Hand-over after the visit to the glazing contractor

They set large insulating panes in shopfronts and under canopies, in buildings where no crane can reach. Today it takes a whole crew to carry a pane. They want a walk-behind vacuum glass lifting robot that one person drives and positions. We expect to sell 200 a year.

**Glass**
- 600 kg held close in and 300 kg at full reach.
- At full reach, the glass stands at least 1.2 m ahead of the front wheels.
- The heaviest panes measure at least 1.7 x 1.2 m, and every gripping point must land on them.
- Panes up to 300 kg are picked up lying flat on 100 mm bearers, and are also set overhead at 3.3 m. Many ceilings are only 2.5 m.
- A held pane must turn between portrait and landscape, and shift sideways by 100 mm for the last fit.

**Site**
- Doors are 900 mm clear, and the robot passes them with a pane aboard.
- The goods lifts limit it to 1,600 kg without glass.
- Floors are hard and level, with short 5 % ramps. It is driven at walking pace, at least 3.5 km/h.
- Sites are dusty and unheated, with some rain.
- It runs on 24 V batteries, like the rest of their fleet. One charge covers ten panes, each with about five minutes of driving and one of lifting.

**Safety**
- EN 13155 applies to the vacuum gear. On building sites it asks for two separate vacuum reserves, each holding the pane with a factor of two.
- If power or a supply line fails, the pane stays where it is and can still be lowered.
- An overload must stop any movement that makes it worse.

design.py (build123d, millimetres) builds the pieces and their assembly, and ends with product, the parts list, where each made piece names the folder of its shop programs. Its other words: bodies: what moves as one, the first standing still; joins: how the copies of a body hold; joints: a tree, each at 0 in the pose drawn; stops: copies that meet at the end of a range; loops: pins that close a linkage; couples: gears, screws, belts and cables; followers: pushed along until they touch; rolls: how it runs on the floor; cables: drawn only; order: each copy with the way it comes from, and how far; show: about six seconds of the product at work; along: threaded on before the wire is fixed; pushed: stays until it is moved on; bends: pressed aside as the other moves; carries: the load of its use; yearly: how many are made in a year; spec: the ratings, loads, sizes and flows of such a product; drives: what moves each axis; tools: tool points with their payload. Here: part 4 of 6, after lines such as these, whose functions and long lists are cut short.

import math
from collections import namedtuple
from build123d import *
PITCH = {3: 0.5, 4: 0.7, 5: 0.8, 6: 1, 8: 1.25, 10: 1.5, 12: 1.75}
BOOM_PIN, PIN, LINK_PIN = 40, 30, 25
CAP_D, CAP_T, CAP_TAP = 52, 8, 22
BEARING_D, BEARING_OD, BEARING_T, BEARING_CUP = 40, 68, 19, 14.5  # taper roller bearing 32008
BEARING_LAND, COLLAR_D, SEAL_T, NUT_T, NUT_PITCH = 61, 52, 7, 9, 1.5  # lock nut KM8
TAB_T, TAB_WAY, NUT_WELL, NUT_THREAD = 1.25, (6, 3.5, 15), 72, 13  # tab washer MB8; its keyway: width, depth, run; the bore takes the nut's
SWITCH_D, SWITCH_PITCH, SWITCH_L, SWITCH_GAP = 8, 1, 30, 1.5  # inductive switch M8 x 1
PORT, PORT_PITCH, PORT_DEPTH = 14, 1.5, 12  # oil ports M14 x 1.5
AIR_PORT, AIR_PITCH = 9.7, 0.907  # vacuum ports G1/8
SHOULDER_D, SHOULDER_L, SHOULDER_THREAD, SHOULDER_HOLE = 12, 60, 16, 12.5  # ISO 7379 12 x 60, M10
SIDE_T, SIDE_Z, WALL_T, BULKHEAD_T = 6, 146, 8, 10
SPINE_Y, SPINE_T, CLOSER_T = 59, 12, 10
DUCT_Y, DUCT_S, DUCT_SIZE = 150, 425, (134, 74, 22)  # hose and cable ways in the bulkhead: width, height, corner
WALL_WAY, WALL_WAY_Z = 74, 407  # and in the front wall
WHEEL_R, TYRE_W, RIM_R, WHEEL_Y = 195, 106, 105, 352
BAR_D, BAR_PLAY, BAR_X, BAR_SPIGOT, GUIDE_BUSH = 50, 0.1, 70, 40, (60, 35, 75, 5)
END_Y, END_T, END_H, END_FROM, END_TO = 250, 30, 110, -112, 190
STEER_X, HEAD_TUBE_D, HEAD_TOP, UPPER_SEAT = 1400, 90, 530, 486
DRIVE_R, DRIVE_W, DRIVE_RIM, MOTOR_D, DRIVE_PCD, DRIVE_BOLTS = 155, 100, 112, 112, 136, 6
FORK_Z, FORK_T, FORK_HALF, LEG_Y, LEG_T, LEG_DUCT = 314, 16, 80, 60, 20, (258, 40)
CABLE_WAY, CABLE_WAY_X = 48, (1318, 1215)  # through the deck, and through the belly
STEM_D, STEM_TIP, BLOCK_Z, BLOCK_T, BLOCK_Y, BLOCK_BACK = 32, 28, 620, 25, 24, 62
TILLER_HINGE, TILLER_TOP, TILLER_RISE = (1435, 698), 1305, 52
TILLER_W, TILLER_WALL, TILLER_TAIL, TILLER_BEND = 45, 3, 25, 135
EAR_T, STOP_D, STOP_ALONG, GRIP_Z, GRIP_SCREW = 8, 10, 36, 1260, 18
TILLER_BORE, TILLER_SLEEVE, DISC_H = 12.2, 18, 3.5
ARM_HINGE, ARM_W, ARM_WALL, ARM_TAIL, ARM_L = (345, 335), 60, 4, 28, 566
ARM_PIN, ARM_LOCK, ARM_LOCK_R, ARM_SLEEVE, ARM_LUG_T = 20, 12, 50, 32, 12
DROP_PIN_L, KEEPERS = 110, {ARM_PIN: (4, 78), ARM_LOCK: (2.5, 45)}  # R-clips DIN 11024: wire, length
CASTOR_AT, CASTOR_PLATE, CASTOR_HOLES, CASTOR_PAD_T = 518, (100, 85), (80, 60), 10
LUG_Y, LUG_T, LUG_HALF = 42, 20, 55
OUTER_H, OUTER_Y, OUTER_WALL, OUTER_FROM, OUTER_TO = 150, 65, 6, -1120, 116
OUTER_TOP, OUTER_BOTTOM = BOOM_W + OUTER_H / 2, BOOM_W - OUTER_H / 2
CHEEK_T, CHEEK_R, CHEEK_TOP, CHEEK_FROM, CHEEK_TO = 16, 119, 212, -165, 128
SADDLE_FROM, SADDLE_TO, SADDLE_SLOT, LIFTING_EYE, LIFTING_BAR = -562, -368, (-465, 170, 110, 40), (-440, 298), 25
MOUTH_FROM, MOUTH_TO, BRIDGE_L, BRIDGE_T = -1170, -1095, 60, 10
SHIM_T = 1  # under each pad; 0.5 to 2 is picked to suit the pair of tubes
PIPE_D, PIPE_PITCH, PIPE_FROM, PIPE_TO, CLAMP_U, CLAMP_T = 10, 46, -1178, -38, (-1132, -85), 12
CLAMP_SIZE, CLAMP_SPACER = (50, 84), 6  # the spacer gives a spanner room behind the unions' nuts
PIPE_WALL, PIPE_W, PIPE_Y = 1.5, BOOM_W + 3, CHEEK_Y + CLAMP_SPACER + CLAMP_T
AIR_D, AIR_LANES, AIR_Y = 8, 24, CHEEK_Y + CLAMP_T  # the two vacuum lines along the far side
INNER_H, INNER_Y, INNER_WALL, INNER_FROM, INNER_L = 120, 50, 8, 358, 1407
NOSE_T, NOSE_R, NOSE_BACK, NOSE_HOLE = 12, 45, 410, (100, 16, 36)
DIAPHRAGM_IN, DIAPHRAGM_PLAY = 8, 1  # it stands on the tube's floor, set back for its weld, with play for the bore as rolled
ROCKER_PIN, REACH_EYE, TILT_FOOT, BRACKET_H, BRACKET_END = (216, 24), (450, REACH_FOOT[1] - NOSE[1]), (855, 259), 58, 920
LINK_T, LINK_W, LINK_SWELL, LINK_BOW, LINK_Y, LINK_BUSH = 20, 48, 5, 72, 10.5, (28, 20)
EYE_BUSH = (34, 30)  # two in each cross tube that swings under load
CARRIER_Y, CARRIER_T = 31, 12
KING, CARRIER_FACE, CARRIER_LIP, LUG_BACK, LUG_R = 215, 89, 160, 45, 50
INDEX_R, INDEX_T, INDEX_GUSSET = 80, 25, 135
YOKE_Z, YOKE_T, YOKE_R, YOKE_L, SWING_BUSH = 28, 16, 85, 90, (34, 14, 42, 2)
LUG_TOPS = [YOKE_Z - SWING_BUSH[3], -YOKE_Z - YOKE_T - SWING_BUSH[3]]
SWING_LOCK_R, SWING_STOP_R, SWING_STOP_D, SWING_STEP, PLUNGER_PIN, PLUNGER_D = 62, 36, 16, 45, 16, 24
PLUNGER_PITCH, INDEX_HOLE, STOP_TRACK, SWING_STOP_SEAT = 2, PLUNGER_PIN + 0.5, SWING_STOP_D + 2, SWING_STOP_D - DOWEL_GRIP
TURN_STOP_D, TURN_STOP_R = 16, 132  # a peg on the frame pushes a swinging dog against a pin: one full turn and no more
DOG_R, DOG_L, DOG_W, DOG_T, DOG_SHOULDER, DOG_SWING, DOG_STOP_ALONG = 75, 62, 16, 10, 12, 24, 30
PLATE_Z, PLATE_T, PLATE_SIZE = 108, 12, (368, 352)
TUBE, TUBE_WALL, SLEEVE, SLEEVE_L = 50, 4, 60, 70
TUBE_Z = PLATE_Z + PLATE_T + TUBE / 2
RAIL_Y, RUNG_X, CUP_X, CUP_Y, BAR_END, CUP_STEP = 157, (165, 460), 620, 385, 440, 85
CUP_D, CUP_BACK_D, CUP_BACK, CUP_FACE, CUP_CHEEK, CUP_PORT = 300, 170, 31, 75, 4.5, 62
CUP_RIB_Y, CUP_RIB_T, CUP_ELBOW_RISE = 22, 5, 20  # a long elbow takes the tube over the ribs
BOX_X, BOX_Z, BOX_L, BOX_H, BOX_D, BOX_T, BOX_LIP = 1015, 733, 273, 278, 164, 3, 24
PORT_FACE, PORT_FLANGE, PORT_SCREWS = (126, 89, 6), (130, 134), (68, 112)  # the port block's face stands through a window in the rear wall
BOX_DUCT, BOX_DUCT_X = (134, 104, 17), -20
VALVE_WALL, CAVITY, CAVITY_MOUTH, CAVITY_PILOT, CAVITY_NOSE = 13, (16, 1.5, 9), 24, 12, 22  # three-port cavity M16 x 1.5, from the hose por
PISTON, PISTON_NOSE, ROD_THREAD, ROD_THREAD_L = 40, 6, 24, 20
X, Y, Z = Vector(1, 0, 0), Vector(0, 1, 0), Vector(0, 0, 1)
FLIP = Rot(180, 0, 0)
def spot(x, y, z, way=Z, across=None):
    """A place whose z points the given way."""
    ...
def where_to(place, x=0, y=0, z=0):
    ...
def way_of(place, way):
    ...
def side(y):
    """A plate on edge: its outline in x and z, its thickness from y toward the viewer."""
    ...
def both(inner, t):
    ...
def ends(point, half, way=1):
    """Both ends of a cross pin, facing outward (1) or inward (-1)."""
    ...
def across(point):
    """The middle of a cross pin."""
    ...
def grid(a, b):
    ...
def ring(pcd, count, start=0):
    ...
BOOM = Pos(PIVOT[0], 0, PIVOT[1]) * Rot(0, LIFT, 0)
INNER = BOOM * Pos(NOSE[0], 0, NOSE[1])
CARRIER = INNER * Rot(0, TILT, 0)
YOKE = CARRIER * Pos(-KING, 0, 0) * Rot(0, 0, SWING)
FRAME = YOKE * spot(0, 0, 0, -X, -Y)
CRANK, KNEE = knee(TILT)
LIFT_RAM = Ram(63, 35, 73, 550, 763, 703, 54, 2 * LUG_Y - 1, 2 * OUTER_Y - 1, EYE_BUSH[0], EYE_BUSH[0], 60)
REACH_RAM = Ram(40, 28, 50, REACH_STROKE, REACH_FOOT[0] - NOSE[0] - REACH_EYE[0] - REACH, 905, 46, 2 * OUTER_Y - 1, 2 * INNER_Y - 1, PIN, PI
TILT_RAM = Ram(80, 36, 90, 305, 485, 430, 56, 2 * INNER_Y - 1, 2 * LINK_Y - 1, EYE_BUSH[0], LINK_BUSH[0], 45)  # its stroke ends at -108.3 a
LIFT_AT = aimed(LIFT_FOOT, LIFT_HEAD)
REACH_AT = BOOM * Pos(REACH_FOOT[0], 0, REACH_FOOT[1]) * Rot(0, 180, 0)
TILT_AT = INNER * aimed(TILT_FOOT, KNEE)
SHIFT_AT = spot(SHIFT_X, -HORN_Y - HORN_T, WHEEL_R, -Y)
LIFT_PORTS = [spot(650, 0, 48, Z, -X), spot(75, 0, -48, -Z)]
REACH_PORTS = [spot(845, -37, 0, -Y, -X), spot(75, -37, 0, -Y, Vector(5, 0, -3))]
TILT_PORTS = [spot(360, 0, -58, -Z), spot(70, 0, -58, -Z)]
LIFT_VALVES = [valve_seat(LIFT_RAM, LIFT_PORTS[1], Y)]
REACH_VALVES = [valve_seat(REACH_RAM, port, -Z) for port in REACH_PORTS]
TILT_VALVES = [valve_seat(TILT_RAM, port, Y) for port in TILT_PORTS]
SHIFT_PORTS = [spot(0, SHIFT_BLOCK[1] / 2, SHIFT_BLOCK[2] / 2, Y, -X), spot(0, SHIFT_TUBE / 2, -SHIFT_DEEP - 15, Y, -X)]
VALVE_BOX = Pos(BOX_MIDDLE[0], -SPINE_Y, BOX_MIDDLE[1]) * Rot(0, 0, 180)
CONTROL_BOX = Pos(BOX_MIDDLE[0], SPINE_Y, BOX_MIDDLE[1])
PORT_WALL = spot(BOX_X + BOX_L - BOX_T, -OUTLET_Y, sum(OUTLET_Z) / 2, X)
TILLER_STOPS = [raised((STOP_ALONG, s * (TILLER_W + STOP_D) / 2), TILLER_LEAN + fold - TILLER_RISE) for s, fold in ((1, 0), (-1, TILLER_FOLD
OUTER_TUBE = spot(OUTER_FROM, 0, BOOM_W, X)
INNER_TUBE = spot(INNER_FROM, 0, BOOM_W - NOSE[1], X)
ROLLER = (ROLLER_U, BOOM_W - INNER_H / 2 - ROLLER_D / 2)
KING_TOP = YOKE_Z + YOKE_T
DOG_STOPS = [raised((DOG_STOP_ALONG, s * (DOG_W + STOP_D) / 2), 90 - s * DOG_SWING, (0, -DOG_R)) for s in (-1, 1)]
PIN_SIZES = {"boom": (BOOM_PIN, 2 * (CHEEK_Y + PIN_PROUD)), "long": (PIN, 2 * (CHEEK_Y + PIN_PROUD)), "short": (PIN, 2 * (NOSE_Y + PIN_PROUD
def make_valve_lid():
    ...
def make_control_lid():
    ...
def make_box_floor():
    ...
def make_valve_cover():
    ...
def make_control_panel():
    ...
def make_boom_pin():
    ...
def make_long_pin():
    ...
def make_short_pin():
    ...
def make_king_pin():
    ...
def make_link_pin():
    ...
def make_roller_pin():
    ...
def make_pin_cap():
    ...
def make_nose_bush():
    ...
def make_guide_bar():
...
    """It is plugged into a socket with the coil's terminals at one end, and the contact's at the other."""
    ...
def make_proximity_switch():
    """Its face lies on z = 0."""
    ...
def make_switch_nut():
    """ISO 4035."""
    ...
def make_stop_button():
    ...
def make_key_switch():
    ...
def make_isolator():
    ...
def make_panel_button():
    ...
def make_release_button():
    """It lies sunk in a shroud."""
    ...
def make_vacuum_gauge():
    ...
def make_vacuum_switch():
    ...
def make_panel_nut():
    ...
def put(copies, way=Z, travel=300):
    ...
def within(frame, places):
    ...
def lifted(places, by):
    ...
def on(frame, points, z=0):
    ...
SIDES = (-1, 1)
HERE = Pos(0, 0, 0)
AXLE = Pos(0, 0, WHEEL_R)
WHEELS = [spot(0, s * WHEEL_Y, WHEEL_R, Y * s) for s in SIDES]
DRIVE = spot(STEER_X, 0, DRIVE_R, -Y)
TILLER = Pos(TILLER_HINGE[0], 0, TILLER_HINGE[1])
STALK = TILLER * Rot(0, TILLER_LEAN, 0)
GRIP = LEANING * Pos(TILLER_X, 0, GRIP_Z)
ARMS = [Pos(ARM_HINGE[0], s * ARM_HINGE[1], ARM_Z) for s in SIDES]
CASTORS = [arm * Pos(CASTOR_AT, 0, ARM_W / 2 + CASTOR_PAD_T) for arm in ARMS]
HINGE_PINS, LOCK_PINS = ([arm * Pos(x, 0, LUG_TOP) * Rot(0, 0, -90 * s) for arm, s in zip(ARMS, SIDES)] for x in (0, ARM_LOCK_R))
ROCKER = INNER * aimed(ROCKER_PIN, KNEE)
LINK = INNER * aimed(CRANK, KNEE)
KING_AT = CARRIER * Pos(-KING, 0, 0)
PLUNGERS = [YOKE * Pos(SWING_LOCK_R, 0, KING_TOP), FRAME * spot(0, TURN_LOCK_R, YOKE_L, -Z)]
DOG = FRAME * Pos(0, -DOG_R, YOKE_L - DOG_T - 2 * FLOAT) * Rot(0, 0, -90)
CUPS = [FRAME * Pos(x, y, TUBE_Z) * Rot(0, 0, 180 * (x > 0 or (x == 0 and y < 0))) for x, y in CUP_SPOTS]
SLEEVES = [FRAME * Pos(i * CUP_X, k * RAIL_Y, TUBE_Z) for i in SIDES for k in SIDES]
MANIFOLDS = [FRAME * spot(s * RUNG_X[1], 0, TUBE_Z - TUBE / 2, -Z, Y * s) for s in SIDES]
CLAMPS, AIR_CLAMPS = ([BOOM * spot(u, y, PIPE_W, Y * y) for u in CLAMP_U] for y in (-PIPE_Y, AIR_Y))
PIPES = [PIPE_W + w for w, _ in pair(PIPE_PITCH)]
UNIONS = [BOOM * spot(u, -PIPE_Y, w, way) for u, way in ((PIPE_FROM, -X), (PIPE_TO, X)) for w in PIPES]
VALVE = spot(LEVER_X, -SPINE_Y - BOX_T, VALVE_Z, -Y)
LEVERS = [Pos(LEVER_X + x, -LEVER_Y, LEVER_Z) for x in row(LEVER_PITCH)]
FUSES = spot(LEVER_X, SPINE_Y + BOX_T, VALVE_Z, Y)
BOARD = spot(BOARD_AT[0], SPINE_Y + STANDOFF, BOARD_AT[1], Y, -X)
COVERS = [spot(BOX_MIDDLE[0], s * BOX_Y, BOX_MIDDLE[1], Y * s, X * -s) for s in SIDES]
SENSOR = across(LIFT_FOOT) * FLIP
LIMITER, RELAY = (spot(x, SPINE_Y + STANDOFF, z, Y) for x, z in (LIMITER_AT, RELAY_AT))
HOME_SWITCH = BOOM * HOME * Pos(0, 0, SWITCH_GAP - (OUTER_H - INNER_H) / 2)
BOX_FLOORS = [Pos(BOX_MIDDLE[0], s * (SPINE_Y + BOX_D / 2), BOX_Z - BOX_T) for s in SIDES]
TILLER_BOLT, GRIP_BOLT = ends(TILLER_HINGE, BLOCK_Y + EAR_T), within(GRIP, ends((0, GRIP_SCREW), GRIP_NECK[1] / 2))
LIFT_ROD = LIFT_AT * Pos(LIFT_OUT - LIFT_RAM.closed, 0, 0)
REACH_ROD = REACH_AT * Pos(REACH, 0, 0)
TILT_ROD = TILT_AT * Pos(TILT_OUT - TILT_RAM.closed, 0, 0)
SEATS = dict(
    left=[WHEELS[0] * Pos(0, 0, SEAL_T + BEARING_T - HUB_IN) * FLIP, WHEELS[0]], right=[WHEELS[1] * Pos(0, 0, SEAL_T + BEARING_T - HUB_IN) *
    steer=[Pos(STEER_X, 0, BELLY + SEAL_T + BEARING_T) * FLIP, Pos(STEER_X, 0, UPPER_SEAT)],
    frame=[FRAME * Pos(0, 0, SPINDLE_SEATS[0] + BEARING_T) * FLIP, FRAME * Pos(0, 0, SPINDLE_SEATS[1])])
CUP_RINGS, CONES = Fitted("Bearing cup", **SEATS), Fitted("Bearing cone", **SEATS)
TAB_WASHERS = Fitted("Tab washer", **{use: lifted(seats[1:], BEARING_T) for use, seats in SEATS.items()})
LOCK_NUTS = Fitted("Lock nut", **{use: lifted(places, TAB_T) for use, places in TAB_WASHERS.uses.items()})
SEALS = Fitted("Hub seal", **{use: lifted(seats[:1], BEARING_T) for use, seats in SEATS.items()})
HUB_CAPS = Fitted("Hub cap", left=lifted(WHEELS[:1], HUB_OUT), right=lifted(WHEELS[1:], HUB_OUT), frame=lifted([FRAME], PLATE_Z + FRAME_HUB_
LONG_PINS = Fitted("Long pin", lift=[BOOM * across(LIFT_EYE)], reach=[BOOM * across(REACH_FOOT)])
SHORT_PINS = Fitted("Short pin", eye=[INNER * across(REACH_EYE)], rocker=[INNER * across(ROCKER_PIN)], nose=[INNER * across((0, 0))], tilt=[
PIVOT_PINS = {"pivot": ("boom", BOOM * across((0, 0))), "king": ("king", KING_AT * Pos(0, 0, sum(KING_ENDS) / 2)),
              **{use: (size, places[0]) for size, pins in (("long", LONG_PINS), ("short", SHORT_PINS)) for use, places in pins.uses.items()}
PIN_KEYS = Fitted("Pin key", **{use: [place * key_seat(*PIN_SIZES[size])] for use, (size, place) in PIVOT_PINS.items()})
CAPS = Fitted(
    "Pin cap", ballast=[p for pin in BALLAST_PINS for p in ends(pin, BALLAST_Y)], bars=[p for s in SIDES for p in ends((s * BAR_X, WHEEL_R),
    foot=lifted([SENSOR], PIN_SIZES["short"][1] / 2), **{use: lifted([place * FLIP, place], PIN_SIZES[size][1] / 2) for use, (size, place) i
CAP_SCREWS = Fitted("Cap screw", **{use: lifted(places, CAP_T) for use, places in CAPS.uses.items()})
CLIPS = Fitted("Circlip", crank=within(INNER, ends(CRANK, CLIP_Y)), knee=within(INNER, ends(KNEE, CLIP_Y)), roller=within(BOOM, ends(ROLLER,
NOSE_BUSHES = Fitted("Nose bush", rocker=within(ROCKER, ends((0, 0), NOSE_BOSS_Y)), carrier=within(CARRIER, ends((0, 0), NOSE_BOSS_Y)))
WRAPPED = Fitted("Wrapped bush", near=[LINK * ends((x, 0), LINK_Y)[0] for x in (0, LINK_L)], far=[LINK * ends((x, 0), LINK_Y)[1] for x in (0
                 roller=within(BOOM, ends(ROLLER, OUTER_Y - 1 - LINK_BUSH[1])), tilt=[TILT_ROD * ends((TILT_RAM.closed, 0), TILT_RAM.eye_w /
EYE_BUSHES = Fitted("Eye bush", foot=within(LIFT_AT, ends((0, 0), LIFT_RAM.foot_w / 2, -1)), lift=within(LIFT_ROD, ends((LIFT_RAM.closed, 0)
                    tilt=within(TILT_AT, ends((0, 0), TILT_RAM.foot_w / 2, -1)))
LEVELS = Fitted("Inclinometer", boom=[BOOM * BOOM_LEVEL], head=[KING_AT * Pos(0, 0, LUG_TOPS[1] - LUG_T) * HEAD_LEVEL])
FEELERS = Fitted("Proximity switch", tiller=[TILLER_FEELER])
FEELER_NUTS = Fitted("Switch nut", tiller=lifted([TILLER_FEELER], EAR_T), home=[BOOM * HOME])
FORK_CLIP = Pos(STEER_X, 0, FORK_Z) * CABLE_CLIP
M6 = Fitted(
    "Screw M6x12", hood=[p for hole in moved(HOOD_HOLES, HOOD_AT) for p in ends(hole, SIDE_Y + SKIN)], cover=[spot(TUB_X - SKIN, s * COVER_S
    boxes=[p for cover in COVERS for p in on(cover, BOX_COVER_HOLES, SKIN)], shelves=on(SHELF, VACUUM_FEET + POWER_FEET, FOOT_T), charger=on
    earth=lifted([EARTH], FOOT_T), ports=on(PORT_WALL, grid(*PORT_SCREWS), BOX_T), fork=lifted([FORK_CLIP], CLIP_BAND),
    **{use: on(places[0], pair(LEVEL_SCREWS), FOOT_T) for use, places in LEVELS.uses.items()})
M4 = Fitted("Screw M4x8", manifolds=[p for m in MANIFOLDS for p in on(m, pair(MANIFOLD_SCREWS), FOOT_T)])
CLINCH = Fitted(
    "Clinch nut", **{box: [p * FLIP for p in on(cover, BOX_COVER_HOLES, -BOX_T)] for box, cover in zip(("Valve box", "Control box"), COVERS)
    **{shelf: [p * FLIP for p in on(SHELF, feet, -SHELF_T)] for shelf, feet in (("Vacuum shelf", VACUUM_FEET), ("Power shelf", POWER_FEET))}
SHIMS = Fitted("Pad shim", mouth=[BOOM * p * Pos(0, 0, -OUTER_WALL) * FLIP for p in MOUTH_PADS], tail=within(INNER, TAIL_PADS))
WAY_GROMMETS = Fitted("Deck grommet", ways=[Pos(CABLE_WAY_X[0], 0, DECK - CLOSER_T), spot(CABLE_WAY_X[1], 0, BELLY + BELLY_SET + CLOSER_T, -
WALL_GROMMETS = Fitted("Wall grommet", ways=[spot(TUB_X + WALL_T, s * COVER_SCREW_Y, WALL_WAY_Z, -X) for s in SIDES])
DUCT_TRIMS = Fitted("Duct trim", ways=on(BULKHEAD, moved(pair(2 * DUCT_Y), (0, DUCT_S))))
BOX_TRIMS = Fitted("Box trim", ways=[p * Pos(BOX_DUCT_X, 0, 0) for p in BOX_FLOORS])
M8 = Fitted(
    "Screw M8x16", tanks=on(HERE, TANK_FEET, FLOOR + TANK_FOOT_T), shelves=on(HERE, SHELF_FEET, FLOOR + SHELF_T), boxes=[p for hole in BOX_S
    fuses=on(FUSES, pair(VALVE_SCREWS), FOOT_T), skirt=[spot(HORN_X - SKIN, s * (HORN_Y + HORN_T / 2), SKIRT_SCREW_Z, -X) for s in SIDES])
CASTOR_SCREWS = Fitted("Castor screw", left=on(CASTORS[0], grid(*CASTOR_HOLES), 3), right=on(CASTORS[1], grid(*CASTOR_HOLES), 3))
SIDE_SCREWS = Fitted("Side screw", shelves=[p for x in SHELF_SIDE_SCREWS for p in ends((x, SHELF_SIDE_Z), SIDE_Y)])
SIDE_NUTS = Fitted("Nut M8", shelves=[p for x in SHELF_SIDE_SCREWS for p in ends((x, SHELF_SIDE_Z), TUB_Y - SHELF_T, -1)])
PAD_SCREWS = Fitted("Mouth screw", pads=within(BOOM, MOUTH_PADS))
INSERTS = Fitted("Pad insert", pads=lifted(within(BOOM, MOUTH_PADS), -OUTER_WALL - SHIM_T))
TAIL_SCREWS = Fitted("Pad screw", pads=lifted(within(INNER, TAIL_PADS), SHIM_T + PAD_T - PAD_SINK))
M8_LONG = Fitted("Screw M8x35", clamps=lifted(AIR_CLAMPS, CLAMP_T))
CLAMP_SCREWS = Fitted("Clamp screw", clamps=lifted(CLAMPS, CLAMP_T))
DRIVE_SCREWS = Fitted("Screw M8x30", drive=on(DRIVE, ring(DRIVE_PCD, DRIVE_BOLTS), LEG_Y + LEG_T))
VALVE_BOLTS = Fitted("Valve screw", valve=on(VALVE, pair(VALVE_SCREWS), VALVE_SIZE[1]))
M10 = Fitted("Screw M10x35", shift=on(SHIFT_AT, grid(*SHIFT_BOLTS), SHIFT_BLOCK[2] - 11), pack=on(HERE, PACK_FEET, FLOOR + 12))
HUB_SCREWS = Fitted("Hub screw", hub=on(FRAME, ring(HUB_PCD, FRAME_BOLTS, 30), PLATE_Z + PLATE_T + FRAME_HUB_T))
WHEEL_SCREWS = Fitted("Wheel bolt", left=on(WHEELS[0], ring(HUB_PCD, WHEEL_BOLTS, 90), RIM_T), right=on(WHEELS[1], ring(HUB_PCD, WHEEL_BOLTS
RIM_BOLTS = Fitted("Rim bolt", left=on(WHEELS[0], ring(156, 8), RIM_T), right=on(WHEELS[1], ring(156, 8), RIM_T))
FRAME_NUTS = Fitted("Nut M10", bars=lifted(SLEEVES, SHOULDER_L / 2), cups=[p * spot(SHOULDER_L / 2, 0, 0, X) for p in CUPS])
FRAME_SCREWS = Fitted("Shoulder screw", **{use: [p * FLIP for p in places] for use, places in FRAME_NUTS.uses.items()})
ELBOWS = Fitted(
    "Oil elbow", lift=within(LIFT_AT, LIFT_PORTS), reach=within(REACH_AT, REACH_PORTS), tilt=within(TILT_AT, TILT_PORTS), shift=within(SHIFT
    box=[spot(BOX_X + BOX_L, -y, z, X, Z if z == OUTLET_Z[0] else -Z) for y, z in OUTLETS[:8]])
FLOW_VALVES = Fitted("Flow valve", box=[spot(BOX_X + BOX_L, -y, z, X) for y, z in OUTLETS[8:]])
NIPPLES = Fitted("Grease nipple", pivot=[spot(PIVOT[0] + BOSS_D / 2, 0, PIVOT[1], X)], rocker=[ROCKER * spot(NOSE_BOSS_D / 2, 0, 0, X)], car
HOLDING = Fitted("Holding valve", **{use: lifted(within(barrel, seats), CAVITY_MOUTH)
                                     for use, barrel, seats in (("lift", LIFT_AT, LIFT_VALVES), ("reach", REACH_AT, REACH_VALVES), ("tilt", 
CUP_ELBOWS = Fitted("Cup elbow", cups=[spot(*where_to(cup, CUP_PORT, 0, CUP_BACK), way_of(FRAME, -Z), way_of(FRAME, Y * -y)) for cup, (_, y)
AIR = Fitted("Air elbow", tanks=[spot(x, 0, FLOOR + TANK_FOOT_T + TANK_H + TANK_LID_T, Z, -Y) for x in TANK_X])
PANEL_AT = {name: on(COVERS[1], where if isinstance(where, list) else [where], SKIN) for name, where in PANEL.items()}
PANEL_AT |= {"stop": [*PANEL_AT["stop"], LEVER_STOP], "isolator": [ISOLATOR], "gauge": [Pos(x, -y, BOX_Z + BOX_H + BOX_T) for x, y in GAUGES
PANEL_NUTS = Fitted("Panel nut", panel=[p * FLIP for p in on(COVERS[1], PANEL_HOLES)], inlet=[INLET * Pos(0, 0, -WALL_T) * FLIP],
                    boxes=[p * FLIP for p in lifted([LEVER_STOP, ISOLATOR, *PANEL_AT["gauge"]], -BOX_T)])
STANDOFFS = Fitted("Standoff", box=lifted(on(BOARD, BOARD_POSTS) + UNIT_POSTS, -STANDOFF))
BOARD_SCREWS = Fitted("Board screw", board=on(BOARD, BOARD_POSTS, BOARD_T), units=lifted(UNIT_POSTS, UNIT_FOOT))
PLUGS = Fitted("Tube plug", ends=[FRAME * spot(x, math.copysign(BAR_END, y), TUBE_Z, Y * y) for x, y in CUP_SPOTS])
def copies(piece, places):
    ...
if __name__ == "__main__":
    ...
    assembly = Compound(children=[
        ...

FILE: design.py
        VALVE_BOX * Pos(0, BOX_D / 2, BOX_H / 2) * Rot(0, 0, 180) * make_valve_lid(),  # Valve lid-1
        CONTROL_BOX * Pos(0, BOX_D / 2, BOX_H / 2) * make_control_lid(),  # Control lid-1
        *copies(make_box_floor(), BOX_FLOORS),  # Box floor
        COVERS[0] * make_valve_cover(),  # Valve cover-1
        COVERS[1] * make_control_panel(),  # Control panel-1
        VALVE * make_valve_block(),  # Valve block-1
        *copies(make_lever(), LEVERS),  # Lever
        *copies(make_lever_knob(), lifted(LEVERS, LEVER_L)),  # Lever knob
        PORT_WALL * make_port_block(),  # Port block-1
        FUSES * make_fuse_block(),  # Fuse block-1
        *copies(make_standoff(), STANDOFFS),  # Standoff
        BOARD * make_relay_board(),  # Relay board-1
        LIMITER * make_load_limiter(),  # Load limiter-1
        RELAY * make_home_relay(),  # Home relay-1
        *copies(make_stop_button(), PANEL_AT["stop"]),  # Emergency stop
        *copies(make_key_switch(), PANEL_AT["key"]),  # Key switch
        *copies(make_isolator(), PANEL_AT["isolator"]),  # Isolator
        *copies(make_release_button(), PANEL_AT["release"]),  # Release button
        *copies(make_panel_button(), PANEL_AT["grip"]),  # Grip button
        *copies(make_vacuum_switch(), PANEL_AT["vacuum"]),  # Vacuum switch
        *copies(make_panel_button(), PANEL_AT["volts"]),  # Battery meter
        *copies(make_panel_button(), PANEL_AT["alarm"]),  # Alarm
        *copies(make_vacuum_gauge(), PANEL_AT["gauge"]),  # Vacuum gauge

        *copies(make_guide_bar(), [across((s * BAR_X, WHEEL_R)) for s in SIDES]),  # Guide bar
        *copies(make_axle_plate(), within(AXLE, both(END_Y, END_T))),  # Axle plate
        *copies(make_stub_axle(), lifted(WHEELS, -STUB_SEAT)),  # Stub axle
        SHIFT_AT * make_shift_barrel(),  # Shift barrel-1
        SHIFT_AT * make_shift_rod(),  # Shift rod-1
        SHIFT_AT * Pos(0, 0, SHIFT_ROD + END_T) * make_cap_screw(12, 50),  # Shift rod screw-1
        *copies(make_wheel_hub(), WHEELS),  # Wheel hub
        *copies(make_rim(), WHEELS),  # Rim
        *copies(make_tyre(), WHEELS),  # Tyre

        Pos(STEER_X, 0, FORK_Z) * make_fork_top(),  # Fork top-1
        DRIVE * Pos(0, 0, LEG_Y) * make_fork_leg(),  # Fork leg-1
        Pos(STEER_X, 0, FORK_TOP) * make_steering_shaft(),  # Steering shaft-1
        Pos(STEER_X, 0, HEAD_TOP - SEAL_T) * make_seal(STEM_D, NUT_WELL),  # Stem seal-1
        FORK_CLIP * make_cable_clip(),  # Cable clip-1
        DRIVE * Pos(0, 0, LEG_Y) * make_drive_case(),  # Drive gear case-1
        DRIVE * Pos(0, 0, LEG_Y) * make_drive_motor(),  # Drive motor-1
        DRIVE * Pos(0, 0, LEG_Y + MOTOR_L) * make_drive_brake(),  # Drive brake-1
        DRIVE * make_drive_hub(),  # Drive hub-1
        DRIVE * make_drive_rim(),  # Drive rim-1
        DRIVE * make_drive_tyre(),  # Drive tyre-1
        Pos(STEER_X, 0, BLOCK_Z) * make_tiller_block(),  # Tiller block-1
        spot(STEER_X, -22.5, BLOCK_Z + BLOCK_T / 2, Y) * make_dowel(45),  # Cross pin-1
        *copies(make_tiller_ear(), within(TILLER, both(BLOCK_Y, EAR_T))),  # Tiller ear
        *copies(make_dowel(60), [TILLER * spot(x, -30, z, Y) for x, z in TILLER_STOPS]),  # Tiller stop
        *copies(make_friction_washer(), ends(TILLER_HINGE, TILLER_W / 2)),  # Friction washer
        TILLER_BOLT[0] * make_bolt(12, 85),  # Tiller bolt-1
        TILLER_BOLT[1] * make_disc_washer(),  # Disc washer-1
        TILLER_BOLT[1] * Pos(0, 0, DISC_H) * make_nut(12),  # Tiller nut-1
        STALK * make_tiller_tube(),  # Tiller tube-1
        across(TILLER_HINGE) * make_tiller_sleeve(),  # Tiller sleeve-1
        GRIP_BOLT[0] * make_cap_screw(6, 65),  # Head screw-1
        GRIP_BOLT[1] * make_nut(6),  # Head nut-1
        GRIP * make_grip_housing(),  # Tiller head-1
        GRIP * make_grip_loop(-1),  # Left grip-1
        GRIP * make_grip_loop(1),  # Right grip-1
        *copies(make_throttle(), within(GRIP * Pos(GRIP_LOOP[-1][0], 0, GRIP_LOOP[-1][2]), both(GRIP_CROWN[0][3], THROTTLE_W))),  # Throttle
        GRIP * Pos(0, 0, GRIP_CROWN[-1][0]) * make_belly_button(),  # Belly button-1
        GRIP * make_horn_button(),  # Horn button-1
        GRIP * make_side_button(-1),  # Left button-1
        GRIP * make_side_button(1),  # Right button-1

        *copies(make_stabiliser_arm(), [arm * spot(-ARM_TAIL, 0, 0, X) for arm in ARMS]),  # Stabiliser arm
        *copies(make_arm_sleeve(), ARMS),  # Arm sleeve
        *copies(make_arm_end(), [arm * spot(ARM_L, 0, 0, X) for arm in ARMS]),  # Arm end
        *copies(make_castor_pad(), lifted(CASTORS, -CASTOR_PAD_T)),  # Castor pad
        *copies(make_castor_plate(), CASTORS),  # Castor plate
        *copies(make_castor_fork(), CASTORS),  # Castor fork
        *copies(make_castor_wheel(), [c * CASTOR_AXLE for c in CASTORS]),  # Castor wheel
        *copies(make_castor_tread(), [c * CASTOR_AXLE for c in CASTORS]),  # Castor tread
        *copies(make_drop_pin(ARM_PIN), HINGE_PINS),  # Hinge pin
        *copies(make_drop_pin(ARM_LOCK), LOCK_PINS),  # Lock pin
        *copies(make_r_clip(ARM_PIN), lifted(HINGE_PINS, keeper_z(ARM_PIN))),  # Hinge clip
        *copies(make_r_clip(ARM_LOCK), lifted(LOCK_PINS, keeper_z(ARM_LOCK))),  # Lock clip

        LIFT_AT * make_barrel(LIFT_RAM, LIFT_PORTS, LIFT_VALVES),  # Lift barrel-1
        SENSOR * make_load_sensor(),  # Load sensor-1
        LIFT_ROD * make_rod(LIFT_RAM),  # Lift rod-1
        LIFT_ROD * make_rod_eye(LIFT_RAM),  # Lift eye-1
        BOOM * OUTER_TUBE * make_outer_boom(),  # Outer boom-1
        *copies(make_boom_cheek(), within(BOOM, both(OUTER_Y, CHEEK_T))),  # Boom cheek
        *copies(make_saddle_plate(), within(BOOM, both(OUTER_Y, CHEEK_T))),  # Saddle plate
        BOOM * ends(LIFTING_EYE, OUTER_Y, -1)[0] * make_lifting_bar(),  # Lifting bar-1
        *copies(make_mouth_cheek(), within(BOOM, both(OUTER_Y, CHEEK_T))),  # Mouth cheek
        BOOM * Pos(MOUTH_FROM + BRIDGE_L / 2, 0, OUTER_TOP) * make_mouth_bridge(),  # Mouth bridge-1
        BOOM * side(0) * make_tail_cap(),  # Tail cap-1
        *copies(make_tail_cheek(), within(BOOM * Pos(OUTER_TO, 0, OUTER_BOTTOM), both(OUTER_Y - OUTER_WALL, OUTER_WALL))),  # Tail cheek
        BOOM * across((0, 0)) * make_boom_pin(),  # Boom pin-1
        BOOM * across(ROLLER) * make_roller(),  # Roller-1
        BOOM * across(ROLLER) * make_roller_pin(),  # Roller pin-1
        *copies(make_mouth_pad(), lifted(SHIMS.uses["mouth"], SHIM_T)),  # Mouth pad
        *copies(make_clamp_spacer(), lifted(CLAMPS, -CLAMP_T - CLAMP_SPACER)),  # Clamp spacer
        *copies(make_twin_clamp(CLAMP_SIZE, PIPE_D, PIPE_PITCH), [p * way for p in CLAMPS for way in (FLIP, HERE)]),  # Pipe clamp
        *copies(make_twin_clamp((30, 46), AIR_D, AIR_LANES), [p * way for p in AIR_CLAMPS for way in (FLIP, HERE)]),  # Line clamp
        *copies(make_oil_pipe(), [BOOM * spot(PIPE_FROM, -PIPE_Y, w, X) for w in PIPES]),  # Oil pipe
        *copies(make_hose_union(), UNIONS),  # Hose union
        REACH_AT * make_barrel(REACH_RAM, REACH_PORTS, REACH_VALVES),  # Telescope barrel-1
        REACH_ROD * make_rod(REACH_RAM),  # Telescope rod-1
        REACH_ROD * make_rod_eye(REACH_RAM),  # Telescope eye-1

        INNER * INNER_TUBE * make_inner_boom(),  # Inner boom-1
        INNER * Pos(DIAPHRAGM_IN, 0, -DIAPHRAGM_PLAY / 2) * INNER_TUBE * make_boom_diaphragm(),  # Boom diaphragm-1
        *copies(make_nose_plate(), within(INNER, both(INNER_Y, NOSE_T))),  # Nose plate
        INNER * spot(BRACKET_END - NOSE_T, 0, TILT_FOOT[1], X) * make_nose_tie(),  # Nose tie-1
        *copies(make_tail_pad(), lifted(SHIMS.uses["tail"], SHIM_T)),  # Tail pad
        TILT_AT * make_barrel(TILT_RAM, TILT_PORTS, TILT_VALVES),  # Tilt barrel-1
        TILT_ROD * make_rod(TILT_RAM),  # Tilt rod-1
        TILT_ROD * make_rod_eye(TILT_RAM),  # Tilt eye-1
        *copies(make_rocker_plate(), within(ROCKER, both(CARRIER_Y, CARRIER_T))),  # Rocker plate
        *copies(make_nose_boss(), [ROCKER * across((0, 0)), CARRIER * across((0, 0))]),  # Nose boss
        *copies(make_curved_link(), within(LINK, both(LINK_Y, LINK_T))),  # Curved link
        INNER * across(CRANK) * make_link_spacer(),  # Link spacer-1
        *copies(make_link_pin(), [INNER * across(CRANK), INNER * across(KNEE)]),  # Link pin
        *copies(make_carrier_plate(), within(CARRIER, both(CARRIER_Y, CARRIER_T))),  # Carrier plate
        KING_AT * Pos(0, 0, LUG_TOPS[0] - INDEX_T) * make_index_lug(),  # Index lug-1
        KING_AT * Pos(0, 0, LUG_TOPS[1] - LUG_T) * make_swing_lug(),  # Swing lug-1
        CARRIER * spot(4 - CARRIER_FACE, 0, (sum(LUG_TOPS) - INDEX_T) / 2, X, Z) * make_carrier_web(),  # Carrier web-1
        PIVOT_PINS["king"][1] * make_king_pin(),  # King pin-1
        KING_AT * Pos(0, 0, KING_TOP) * make_king_washer(),  # King washer-1

        YOKE * Pos(0, 0, YOKE_Z) * make_upper_yoke(),  # Upper yoke-1
        YOKE * Pos(0, 0, -KING_TOP) * make_lower_yoke(),  # Lower yoke-1
        *copies(make_dry_bush(PIN, *SWING_BUSH), [YOKE * Pos(0, 0, z) * FLIP for z in (YOKE_Z, -KING_TOP)]),  # Swing bush
        YOKE * Pos(-SWING_STOP_R, 0, KING_TOP - 30) * make_dowel(30, SWING_STOP_D),  # Swing stop-1
        FRAME * Pos(0, 0, YOKE_L) * make_yoke_flange(),  # Yoke flange-1
        FRAME * Pos(0, 0, FLANGE_FACE) * make_spindle(),  # Spindle-1
        DOG * make_stop_dog(),  # Stop dog-1
        FRAME * spot(0, -DOG_R, YOKE_L, -Z) * make_shoulder_screw(DOG_SHOULDER),  # Dog screw-1
        *copies(make_dowel(30), on(FRAME, DOG_STOPS, FLANGE_FACE - 30)),  # Dog stop
        *copies(make_plunger_body(), PLUNGERS),  # Plunger body
        *copies(make_plunger_knob(), PLUNGERS),  # Plunger knob
        FRAME * Pos(0, 0, PLATE_Z) * make_frame_hub(),  # Frame hub-1
        FRAME * Pos(0, 0, PLATE_Z) * make_centre_plate(),  # Centre plate-1
        FRAME * Pos(0, TURN_STOP_R, YOKE_L - DOG_T) * make_rotation_stop(),  # Rotation stop-1
        *copies(make_rail(), [FRAME * spot(SLEEVE / 2 - CUP_X, s * RAIL_Y, TUBE_Z, X) for s in SIDES]),  # Rail
        *copies(make_rung(), [FRAME * spot(s * RUNG_X[0], TUBE / 2 - RAIL_Y, TUBE_Z, Y) for s in SIDES]),  # Rung
        *copies(make_manifold_rung(), [FRAME * spot(s * RUNG_X[1], TUBE / 2 - RAIL_Y, TUBE_Z, Y) for s in SIDES]),  # Manifold rung
        *copies(make_cup_stub(), [FRAME * spot(0, s * (RAIL_Y + TUBE / 2), TUBE_Z, Y * s) for s in SIDES]),  # Cup stub
        *copies(make_bar_sleeve(), [p * spot(0, -SLEEVE_L / 2, 0, Y) for p in SLEEVES]),  # Bar sleeve
        *copies(make_crossbar(), [FRAME * spot(s * CUP_X, -BAR_END, TUBE_Z, Y) for s in SIDES]),  # Crossbar
        *copies(make_manifold(), MANIFOLDS),  # Manifold
        *copies(make_cup_back(), CUPS),  # Cup back
        *copies(make_cup_pad(), CUPS),  # Cup pad
        FRAME * Pos(0, 0, TUBE_Z + CUP_FACE) * make_pane(),  # Glass pane-1
        FRAME * Pos(0, 0, TUBE_Z + CUP_FACE) * make_pane_edge(),  # Pane edge seal-1

        *copies(make_bearing_cup(), CUP_RINGS),  # Bearing cup
        *copies(make_bearing_cone(), CONES),  # Bearing cone
        *copies(make_tab_washer(), TAB_WASHERS),  # Tab washer
        *copies(make_lock_nut(), LOCK_NUTS),  # Lock nut
        *copies(make_seal(COLLAR_D), SEALS),  # Hub seal
        *copies(make_hub_cap(), HUB_CAPS),  # Hub cap
        *copies(make_pin_cap(), CAPS),  # Pin cap
        *copies(make_sunk_screw(10, 25), CAP_SCREWS),  # Cap screw
        *copies(make_long_pin(), LONG_PINS),  # Long pin
        *copies(make_short_pin(), SHORT_PINS),  # Short pin
        *copies(make_pin_key(), PIN_KEYS),  # Pin key

        *copies(make_circlip(), CLIPS),  # Circlip
        *copies(make_nose_bush(), NOSE_BUSHES),  # Nose bush
        *copies(make_wrapped_bush(LINK_PIN, *LINK_BUSH), WRAPPED),  # Wrapped bush
        *copies(make_wrapped_bush(PIN, *EYE_BUSH), EYE_BUSHES),  # Eye bush
        *copies(make_proximity_switch(), FEELERS),  # Proximity switch
        HOME_SWITCH * make_proximity_switch(),  # Home switch-1
        *copies(make_inclinometer(), LEVELS),  # Inclinometer
        *copies(make_switch_nut(), FEELER_NUTS),  # Switch nut
        *copies(make_button_screw(6, 12), M6),  # Screw M6x12
        *copies(make_cap_screw(8, 16), M8),  # Screw M8x16
        *copies(make_button_screw(8, 12), CASTOR_SCREWS),  # Castor screw
        *copies(make_button_screw(8, 20), SIDE_SCREWS),  # Side screw
        *copies(make_nut(8), SIDE_NUTS),  # Nut M8
        *copies(make_button_screw(5, 12), PAD_SCREWS),  # Mouth screw
        *copies(make_insert(), INSERTS),  # Pad insert
        *copies(make_sunk_screw(6, 16), TAIL_SCREWS),  # Pad screw
        *copies(make_cap_screw(8, 35), M8_LONG),  # Screw M8x35
        *copies(make_button_screw(8, 40), CLAMP_SCREWS),  # Clamp screw
        *copies(make_cap_screw(8, 30), DRIVE_SCREWS),  # Screw M8x30
        *copies(make_cap_screw(8, 120), VALVE_BOLTS),  # Valve screw
        *copies(make_cap_screw(10, 35), M10),  # Screw M10x35
        *copies(make_cap_screw(12, 25), HUB_SCREWS),  # Hub screw
        *copies(make_bolt(12, 20), WHEEL_SCREWS),  # Wheel bolt
        *copies(make_rim_bolt(), RIM_BOLTS),  # Rim bolt
        *copies(make_shoulder_screw(SHOULDER_L), FRAME_SCREWS),  # Shoulder screw
        *copies(make_nut(10), FRAME_NUTS),  # Nut M10
        *copies(make_oil_elbow(), ELBOWS),  # Oil elbow
        *copies(make_holding_valve(), HOLDING),  # Holding valve
        *copies(make_flow_valve(), FLOW_VALVES),  # Flow valve
        *copies(make_grease_nipple(), NIPPLES),  # Grease nipple
        *copies(make_air_elbow(CUP_ELBOW_RISE), CUP_ELBOWS),  # Cup elbow
        *copies(make_air_elbow(), AIR),  # Air elbow
        *copies(make_panel_nut(), PANEL_NUTS),  # Panel nut
        *copies(make_button_screw(3, 6), BOARD_SCREWS),  # Board screw
        *copies(make_tube_plug(), PLUGS),  # Tube plug
        *copies(make_button_screw(4, 8), M4),  # Screw M4x8
        *copies(make_clinch_nut(), CLINCH),  # Clinch nut
        *copies(make_pad_shim(), SHIMS),  # Pad shim
        *copies(make_grommet(CABLE_WAY, CLOSER_T), WAY_GROMMETS),  # Deck grommet
        *copies(make_grommet(WALL_WAY, WALL_T), WALL_GROMMETS),  # Wall grommet
        *copies(make_edge_trim(DUCT_SIZE, BULKHEAD_T), DUCT_TRIMS),  # Duct trim
        *copies(make_edge_trim(BOX_DUCT, BOX_T), BOX_TRIMS),  # Box trim
    ])


# ======================================================================== The product

MAGENTA, BLACK, GREY, ZINC = "#c22a8c paint", "#1d262c paint", "#343a40 paint", "zinc steel"
S235, S355, SHEET, PIN_STEEL, BRONZE = "mild steel S235", "structural steel S355", "steel DC01", "alloy steel 42CrMo4", "phosphor bronze"


def made(material, finish, *names):
    return {name: {"folder": name.lower().replace(" ", "_"), "material": material, "finish": finish} for name in names}


def bought(name, finish, grams, material="steel", *threads):
    return {"bought": name, "finish": finish, "material": material, "grams": grams, **({"threads": list(threads)} if threads else {})}


def thread(male, d, pitch, place, depth):
    """From a place, down its z."""
    return {"male": male, "d": d, "pitch": pitch, "from": tuple(place.position), "to": tuple((place * Pos(0, 0, -depth)).position)}


def oil_ports(places):
    return [thread(False, PORT, PORT_PITCH, p, PORT_DEPTH) for p in places]


def cylinder(part, name, ram, ports, valves, *grams):
    neck, cavities = spot(ram.closed - 50, 0, 0, -X), [thread(False, *CAVITY[:2], p, CAVITY[2] + 1) for p in lifted(valves, CAVITY_MOUTH)]
    return {f"{part} barrel": bought(name, BLACK, grams[0], "steel", *oil_ports(ports), *cavities),
            f"{part} rod": bought(name, "chrome", grams[1], "steel", thread(True, ROD_THREAD, 1.5, neck, ROD_THREAD_L)),
            f"{part} eye": bought(name, BLACK, grams[2], "steel", thread(False, ROD_THREAD, 1.5, neck, ROD_THREAD_L + 2))}


def panel_device(name, finish, grams):
    return bought(name, finish, grams, "plastic", thread(True, 22, 1.5, HERE, 14))


def n(name, count=1, first=1):
    return [f"{name}-{k}" for k in range(first, first + count)]


def one(*names, copy=1):
    return [f"{name}-{copy}" for name in names]


def two(*names):
    return [c for name in names for c in n(name, 2)]


def join(how, first, second):
    """Each of the first with each of the second."""
    return [[a, b, how] for a in first for b in second]


def paired(how, first, second):
    return [[a, b, how] for a, b in zip(first, second)]


def capped(*uses):
    return CAPS(*uses) + CAP_SCREWS(*uses) + PIN_KEYS(*uses)


def where(place, x=0, y=0, z=0):
    return tuple(where_to(place, x, y, z))


def joint(name, kind, base, moves, place, axis, span=None, **more):
    return {"name": name, "type": kind, "on": base, "moves": moves, "at": where(place), "axis": tuple(way_of(place, axis)), **({"range": span} if span else {}), **more}


def group(name, *steps):
    return {"group": name, "steps": [s for step in steps for s in (step if isinstance(step, list) else [step])]}


def each(names, way=Z, travel=300):
    return [put(name, way, travel) for name in names]


def outside(names, travel=300):
    """A pair that comes from the two sides."""
    return [put(name, Y * s, travel) for name, s in zip(names, SIDES * 4)]


def pinned(pin, use, travel=200, way=-Y):
    """The key goes into the pin first, and follows it into the keyway of the nearer plate."""
    return [group(f"{use} pin", put(pin), PIN_KEYS.steps(use, travel=15)), put(f"@{use} pin", way, travel), *CAPS.steps(use, travel=20), *CAP_SCREWS.steps(use, travel=30)]


def locked(use, travel=60):
    return [*TAB_WASHERS.steps(use, travel=travel), *LOCK_NUTS.steps(use, travel=travel)]


def unpinned(hand, *parts):
    return {f"{hand} lock {part}": {"clip": KEEPERS[ARM_LOCK][1], "pin": DROP_PIN_L + 5}[part] for part in parts}


def bearings(use):
    return [put([cup, cone], way_of(seat, Z), 70) for cup, cone, seat in zip(CUP_RINGS(use), CONES(use), SEATS[use])]


DRIVE_UNIT = "horizontal drive wheel 310 x 100, grooved polyurethane tyre for wet floors, 24 V 1200 W motor, planetary gearbox 30:1, spring-applied brake"
WHEEL_UNIT = "solid wheel 15 x 4.5-8 on a split rim, 1100 kg"
CASTOR_UNIT = "heavy-duty swivel castor, 100 x 40 polyurethane on an aluminium centre, plate 100 x 85, 500 kg"
HEAD_UNIT = "tiller head 24 V, self-centring throttles, anti-crush button, horn and speed buttons"
PACK_UNIT = "hydraulic power pack 24 V 2000 W, 1.6 cm3 gear pump, relief valve 200 bar, return filter, 6 l tank"
VALVE_UNIT = "four-spool hand valve 250 bar, spring-centred, work ports shut in the middle, a switch for each direction of each spool"
SHIFT_UNIT = "hydraulic cylinder 40/25 x 120, front flange, 200 bar"
CUP_UNIT = "vacuum pad 300 mm on a cast back with clevis, G1/8"
PLUNGER_UNIT = "index plunger M24x2 short, hardened pin 16, travel 16, with rest position"
BEARING_UNIT = "taper roller bearing 32008, 40 x 68 x 19"
PANE_UNIT = "glass pane 2340 x 1100 x 10 with sealed edge"

PIECES = {
    **made(S235, MAGENTA, "Floor slab", "Side plate", "Front wall", "Bulkhead", "Column front", "Column back", "Deck plate", "Belly plate", "Tail plate", "Throat plate",
           "Steering stop", "Battery stop", "Arm sleeve", "Arm end", "Castor pad", "Mouth bridge", "Tail cap", "Tail cheek", "Rotation stop"),
    **made(S355, MAGENTA, "Spine plate", "Column boss", "Head tube", "Horn", "Lift lug", "Upper lug", "Lower lug", "Axle plate", "Stabiliser arm", "Outer boom", "Boom cheek",
           "Saddle plate", "Lifting bar", "Mouth cheek", "Nose boss", "Rocker plate", "Carrier plate", "Index lug", "Swing lug", "Carrier web", "Upper yoke", "Lower yoke",
           "Yoke flange", "Centre plate", "Rail", "Rung", "Manifold rung", "Cup stub", "Bar sleeve", "Crossbar"),
    **made(S355, BLACK, "Inner boom", "Nose plate", "Nose tie", "Fork top", "Fork leg", "Tiller tube", "Tiller sleeve"),
    **made(S235, BLACK, "Tiller block", "Tiller ear", "Oil pipe", "Reservoir tube", "Reservoir foot", "Reservoir lid"),
    **made(SHEET, BLACK, "Hood top", "Hood bevel", "Hood band", "Nose cover", "Nose cheek", "Valve box", "Control box", "Valve lid", "Control lid", "Box floor", "Valve cover", "Control panel"),
    **made(SHEET, ZINC, "Vacuum shelf", "Power shelf", "Pad shim"),
    **made(S235, GREY, "Ballast plate"), **made(S235, ZINC, "Clamp spacer"), **made(S355, ZINC, "Stop dog"),
    **made(S355, "steel", "Stub axle", "Steering shaft", "Spindle"),
    **made("steel C45", GREY, "Wheel hub"), **made("steel C45", MAGENTA, "Frame hub"),
    **made("steel C45", ZINC, "Pin cap", "Ballast pin", "Roller", "Link spacer"),
    **made(PIN_STEEL, "ground steel", "Boom pin", "Long pin", "Short pin", "King pin", "Link pin", "Roller pin"),
    **made(PIN_STEEL, "chrome", "Guide bar"), **made(PIN_STEEL, MAGENTA, "Curved link"),
    **made(BRONZE, "bronze", "Boom bush", "Nose bush", "Friction washer"),
    **made("acetal (POM)", "white plastic", "Mouth pad", "Tail pad"),
    **made("rubber EPDM", "black rubber", "Battery strip"),
    **made("FR4", "green", "Relay board"),
    **made(S355, BLACK, "Boom diaphragm"),
    **{name: {"bought": size, "finish": ZINC} for name, size in {
        "Cap screw": "ISO10642 M10x25", "Screw M6x12": "ISO7380 M6x12", "Screw M8x16": "ISO4762 M8x16", "Castor screw": "ISO7380 M8x12", "Side screw": "ISO7380 M8x20",
        "Nut M8": "ISO7040 M8", "Mouth screw": "ISO7380 M5x12", "Pad screw": "ISO10642 M6x16", "Screw M8x35": "ISO4762 M8x35", "Screw M8x30": "ISO4762 M8x30",
        "Valve screw": "ISO4762 M8x120", "Screw M10x35": "ISO4762 M10x35", "Hub screw": "ISO4762 M12x25", "Shift rod screw": "ISO4762 M12x50", "Wheel bolt": "ISO4017 M12x20",
        "Nut M10": "ISO7040 M10", "Tiller bolt": "ISO4017 M12x85", "Tiller nut": "ISO7040 M12", "Board screw": "ISO7380 M3x6",
        "Standoff": "STANDOFF M3x10", "Screw M4x8": "ISO7380 M4x8", "Head screw": "ISO4762 M6x65", "Head nut": "ISO7040 M6", "Clinch nut": "CLINCH M6",
        "Clamp screw": "ISO7380 M8x40", "Switch nut": "ISO4035 M8x1"}.items()},
    **{name: bought(f"hardened dowel pin {size}, steel, ISO 8734", "ground steel", grams)
       for name, size, grams in (("Arm stop", "10 m6 x 90", 55), ("Cross pin", "10 m6 x 45", 28), ("Tiller stop", "10 m6 x 60", 37), ("Swing stop", "16 m6 x 30", 47), ("Dog stop", "10 m6 x 30", 18))},
    **{name: bought(f"shoulder screw 12 x {long}, M10, ISO 7379, 12.9", "blackened steel", grams, "alloy steel 12.9", thread(True, 10, PITCH[10], HERE, SHOULDER_THREAD))
       for name, long, grams in (("Shoulder screw", SHOULDER_L, 79), ("Dog screw", DOG_SHOULDER, 37))},
    "Pin key": bought("slotted spring pin 6 x 10, ISO 8752", "blackened spring steel", 1.4, "spring steel"),
    "Disc washer": bought("conical spring washer DIN 6796 M12, 13 x 29 x 3", "blackened spring steel", 12, "spring steel"),
    **{name: {**bought(size, "black rubber", grams, "rubber"), "flexible": True} for name, size, grams in (
        ("Deck grommet", "rubber grommet for a 48 mm hole, 10 mm panel", 8), ("Wall grommet", "rubber grommet for a 74 mm hole, 8 mm panel", 11),
        ("Duct trim", "rubber edge trim for a 10 mm panel, 380 long", 20), ("Box trim", "rubber edge trim for a 3 mm panel, 450 long", 16))},
    **cylinder("Lift", "hydraulic cylinder 63/35 x 550, cross tubes, welded valve block with pilot pipe, 250 bar", LIFT_RAM, LIFT_PORTS, LIFT_VALVES, 9800, 5800, 1600),
    **cylinder("Telescope", "hydraulic cylinder 40/28 x 750, cross tubes, two welded valve blocks with pilot pipes, 250 bar", REACH_RAM, REACH_PORTS, REACH_VALVES, 8000, 4900, 900),
    **cylinder("Tilt", "hydraulic cylinder 80/36 x 305, eyes, two welded valve blocks with pilot pipes, 250 bar", TILT_RAM, TILT_PORTS, TILT_VALVES, 8650, 4200, 480),
    "Shift barrel": bought(SHIFT_UNIT, BLACK, 2300, "steel", *oil_ports(SHIFT_PORTS)),
    "Shift rod": bought(SHIFT_UNIT, "chrome", 1000, "steel", thread(False, 12, PITCH[12], Pos(0, 0, SHIFT_ROD), 26)),
    "Holding valve": bought("three-port counterbalance cartridge M16 x 1.5, pilot ratio 4, set to 210 bar, with a screw for lowering by hand", ZINC, 90, "steel", thread(True, *CAVITY[:2], HERE, CAVITY[2])),
    "Flow valve": bought("needle valve cartridge M14 x 1.5 with knob, 350 bar", "blackened steel", 100, "steel", thread(True, PORT, PORT_PITCH, HERE, PORT_DEPTH - 1)),
    "Oil elbow": bought("banjo elbow M14 x 1.5 with ferrule for DN6 hose", "#c9b48a paint", 130, "zinc steel", thread(True, PORT, PORT_PITCH, HERE, PORT_DEPTH - 1)),
    "Hose union": bought("cutting-ring union 10L with ferrule for DN6 hose", "#c9b48a paint", 100, "zinc steel"),
    "Pipe clamp": bought("twin pipe clamp half, 2 x 10 mm", "black plastic", 40, "PP"),
    "Line clamp": bought("twin hose clamp half, 2 x 8 mm", "black plastic", 12, "PP"),
    "Power pack": bought(PACK_UNIT, GREY, 22700),
    "Valve block": bought(VALVE_UNIT, BLACK, 7500, "cast iron"),
    "Lever": bought(VALVE_UNIT, "chrome", 90, "steel", thread(True, 10, PITCH[10], Pos(0, 0, LEVER_L + 12), 14)),
    "Lever knob": bought("tapered knob M10", "black plastic", 12, "bakelite", thread(False, 10, PITCH[10], Pos(0, 0, 14), 14)),
    "Port block": bought("manifold block, 8 through ports and 4 valve seats M14 x 1.5, 250 bar", "blackened steel", 3300, "steel", *oil_ports(PORT_PLACES),
                         *[thread(False, 6, PITCH[6], Pos(*p), 12) for p in grid(*PORT_SCREWS)]),
    "Tyre": bought(WHEEL_UNIT, "#2b2e31 rubber", 9800, "rubber"), "Rim": bought(WHEEL_UNIT, "#46515a paint", 4200), "Rim bolt": bought(WHEEL_UNIT, ZINC, 5),
    "Drive gear case": bought(DRIVE_UNIT, BLACK, 11000, "cast iron", *[thread(False, 8, PITCH[8], Pos(*p), 14) for p in ring(DRIVE_PCD, DRIVE_BOLTS)]),
    "Drive motor": bought(DRIVE_UNIT, "#8e9998 paint", 5500), "Drive brake": bought(DRIVE_UNIT, "#c3d0cc paint", 2500), "Drive hub": bought(DRIVE_UNIT, BLACK, 11000, "cast iron"),
    "Drive rim": bought(DRIVE_UNIT, "steel", 7500, "cast iron"), "Drive tyre": bought(DRIVE_UNIT, "#d9a232 plastic", 3600, "polyurethane"),
    "Tiller head": bought(HEAD_UNIT, "#66727c plastic", 1100, "PA6-GF30"), "Left grip": bought(HEAD_UNIT, "black plastic", 150, "PA6-GF30"),
    "Right grip": bought(HEAD_UNIT, "black plastic", 150, "PA6-GF30"), "Throttle": bought(HEAD_UNIT, "#f08a3c plastic", 30, "PA6"), "Belly button": bought(HEAD_UNIT, "#d8443c plastic", 40, "PA6"),
    **{name: bought(HEAD_UNIT, "#f08a3c plastic", grams, "PA6") for name, grams in (("Horn button", 25), ("Left button", 6), ("Right button", 6))},
    "Castor plate": bought(CASTOR_UNIT, ZINC, 300), "Castor fork": bought(CASTOR_UNIT, "blackened steel", 320), "Castor wheel": bought(CASTOR_UNIT, "aluminium", 200, "aluminium"),
    "Castor tread": bought(CASTOR_UNIT, "#f0b840 plastic", 150, "polyurethane"),
    "Hinge pin": bought("drop pin with pull ring and cross hole, 20 x 110", ZINC, 310), "Lock pin": bought("drop pin with pull ring and cross hole, 12 x 110", ZINC, 130),
    **{name: {**bought(f"R-clip DIN 11024, {wire} mm wire", ZINC, grams, "spring steel"), "flexible": True} for name, wire, grams in (("Hinge clip", 4, 18), ("Lock clip", 2.5, 4))},
    "Bearing cup": bought(BEARING_UNIT, "ground steel", 89, "bearing steel 100Cr6"), "Bearing cone": bought(BEARING_UNIT, "ground steel", 181, "bearing steel 100Cr6"),
    "Tab washer": bought("tab washer MB8, 40 x 62 x 1.25", "steel", 14),
    "Lock nut": bought("bearing nut KM8, M40 x 1.5", "blackened steel", 85, "steel", thread(False, BEARING_D, NUT_PITCH, Pos(0, 0, NUT_T), NUT_T)),
    "Hub seal": bought("shaft seal 52 x 68 x 7", "black rubber", 16, "rubber NBR"), "Stem seal": bought("shaft seal 32 x 72 x 7", "black rubber", 24, "rubber NBR"),
    "Pad insert": {"bought": "INSERT M5x6"},
    "Hub cap": bought("grease cap 72", ZINC, 70),
    "Circlip": {**bought("shaft circlip DIN 471 25 x 1.2, groove 23.9 x 1.3", "blackened spring steel", 1.8, "spring steel"), "flexible": True},
    "Grease nipple": bought("cone-head grease nipple M6", ZINC, 3.1, "zinc steel", thread(True, 6, PITCH[6], HERE, 5.5)),
    "Wrapped bush": bought("wrapped composite bush 25 x 28 x 20", "bronze", 19), "Eye bush": bought("wrapped composite bush 30 x 34 x 30", "bronze", 46),
    "Swing bush": bought("flanged composite bush 30 x 34 x 16, flange 42", "bronze", 31), "King washer": bought("composite thrust washer 32 x 54 x 1.5", "bronze", 17),
    "Guide bush": bought("self-lubricating flanged bush 50 x 60 x 40, bronze with graphite plugs", "bronze", 340, "bronze"),
    "Plunger body": bought(PLUNGER_UNIT, ZINC, 65, "steel", thread(True, PLUNGER_D, PLUNGER_PITCH, HERE, YOKE_T)), "Plunger knob": bought(PLUNGER_UNIT, "black", 90),
    "Tube plug": bought("ribbed tube plug 50 x 50", "black plastic", 14, "LDPE"),
    "Cup back": bought(CUP_UNIT, "aluminium", 850, "aluminium", thread(False, AIR_PORT, AIR_PITCH, Pos(CUP_PORT, 0, CUP_BACK + 10), 10)),
    "Cup pad": bought(CUP_UNIT, "#d5d9e6 rubber", 1500, "rubber NBR"),
    "Cup elbow": bought("long push-in elbow G1/8 for 8 mm tube", "#f08a3c paint", 30, "brass", thread(True, AIR_PORT, AIR_PITCH, HERE, 7)),
    "Air elbow": bought("push-in elbow G1/8 for 8 mm tube", "nickel", 16, "brass", thread(True, AIR_PORT, AIR_PITCH, HERE, 7)),
    "Manifold": bought("vacuum manifold, one inlet and three outlets for 8 mm tube", "aluminium", 90, "aluminium"),
    "Vacuum pump": bought("diaphragm vacuum pump 24 V 60 W, 30 l/min, to -85 kPa, on rubber mounts", "aluminium", 1700),
    "Vacuum valve": bought("vacuum valve block 24 V 5 W: filter, check valve, and a 3/2 release valve that joins cups to reservoir without power", "aluminium", 450, "aluminium"),
    "Battery": bought("sealed lead-acid battery 12 V 120 Ah, M8 terminals", "#30343a plastic", 35000, "ABS"),
    "Traction controller": bought("traction motor controller 24 V 200 A with brake output and inhibit input", "aluminium", 1100, "aluminium"),
    "Contactor": bought("contactor 200 A, 24 V 0.6 A coil with suppressor", "black plastic", 550), "Main fuse": bought("fuse holder with one MEGA fuse 200 A and two MIDI fuses, 20 and 30 A", "black plastic", 150, "PA6"),
    "Fuse block": bought("blade fuse block with minus bus, 2 x 10 A and 2 x 5 A", "black plastic", 70, "PA6"), "Charger": bought("automatic charger 230 V to 24 V 15 A, with mains fuse and thermal cut-out", "aluminium", 1900, "aluminium"),
    "Mains inlet": panel_device("mains inlet 250 V 10 A, two poles and earth, 22 mm, IP67 with its cap", "black plastic", 35),
    "Earth terminal": bought("earth terminal M6 with toothed washer", "brass", 10, "brass"),
    "Load sensor": bought("load pin 30 x 125 with head and key, 60 kN, 24 V, 4 to 20 mA", "stainless steel", 800, "stainless steel",
                          thread(False, 10, PITCH[10], Pos(0, 0, PIN_SIZES["short"][1] / 2), CAP_TAP)),
    "Inclinometer": bought("inclinometer, one axis, 360 degrees, 24 V, 4 to 20 mA", "black plastic", 60, "aluminium"),
    "Load limiter": bought("rated capacity limiter 24 V 3 W with buzzer: three 4 to 20 mA inputs, one PNP input, relay output 5 A", "black plastic", 200, "PA6"),
    "Home relay": bought("relay in a screw-down socket, 24 V 40 mA coil with diode, 1 NO 10 A", "clear", 70, "PC"),
    "Home switch": bought("inductive switch M8 x 1, 24 V PNP 200 mA, 4 mm, quasi-flush", "nickel", 12, "brass", thread(True, SWITCH_D, SWITCH_PITCH, Pos(0, 0, SWITCH_L), SWITCH_L)),
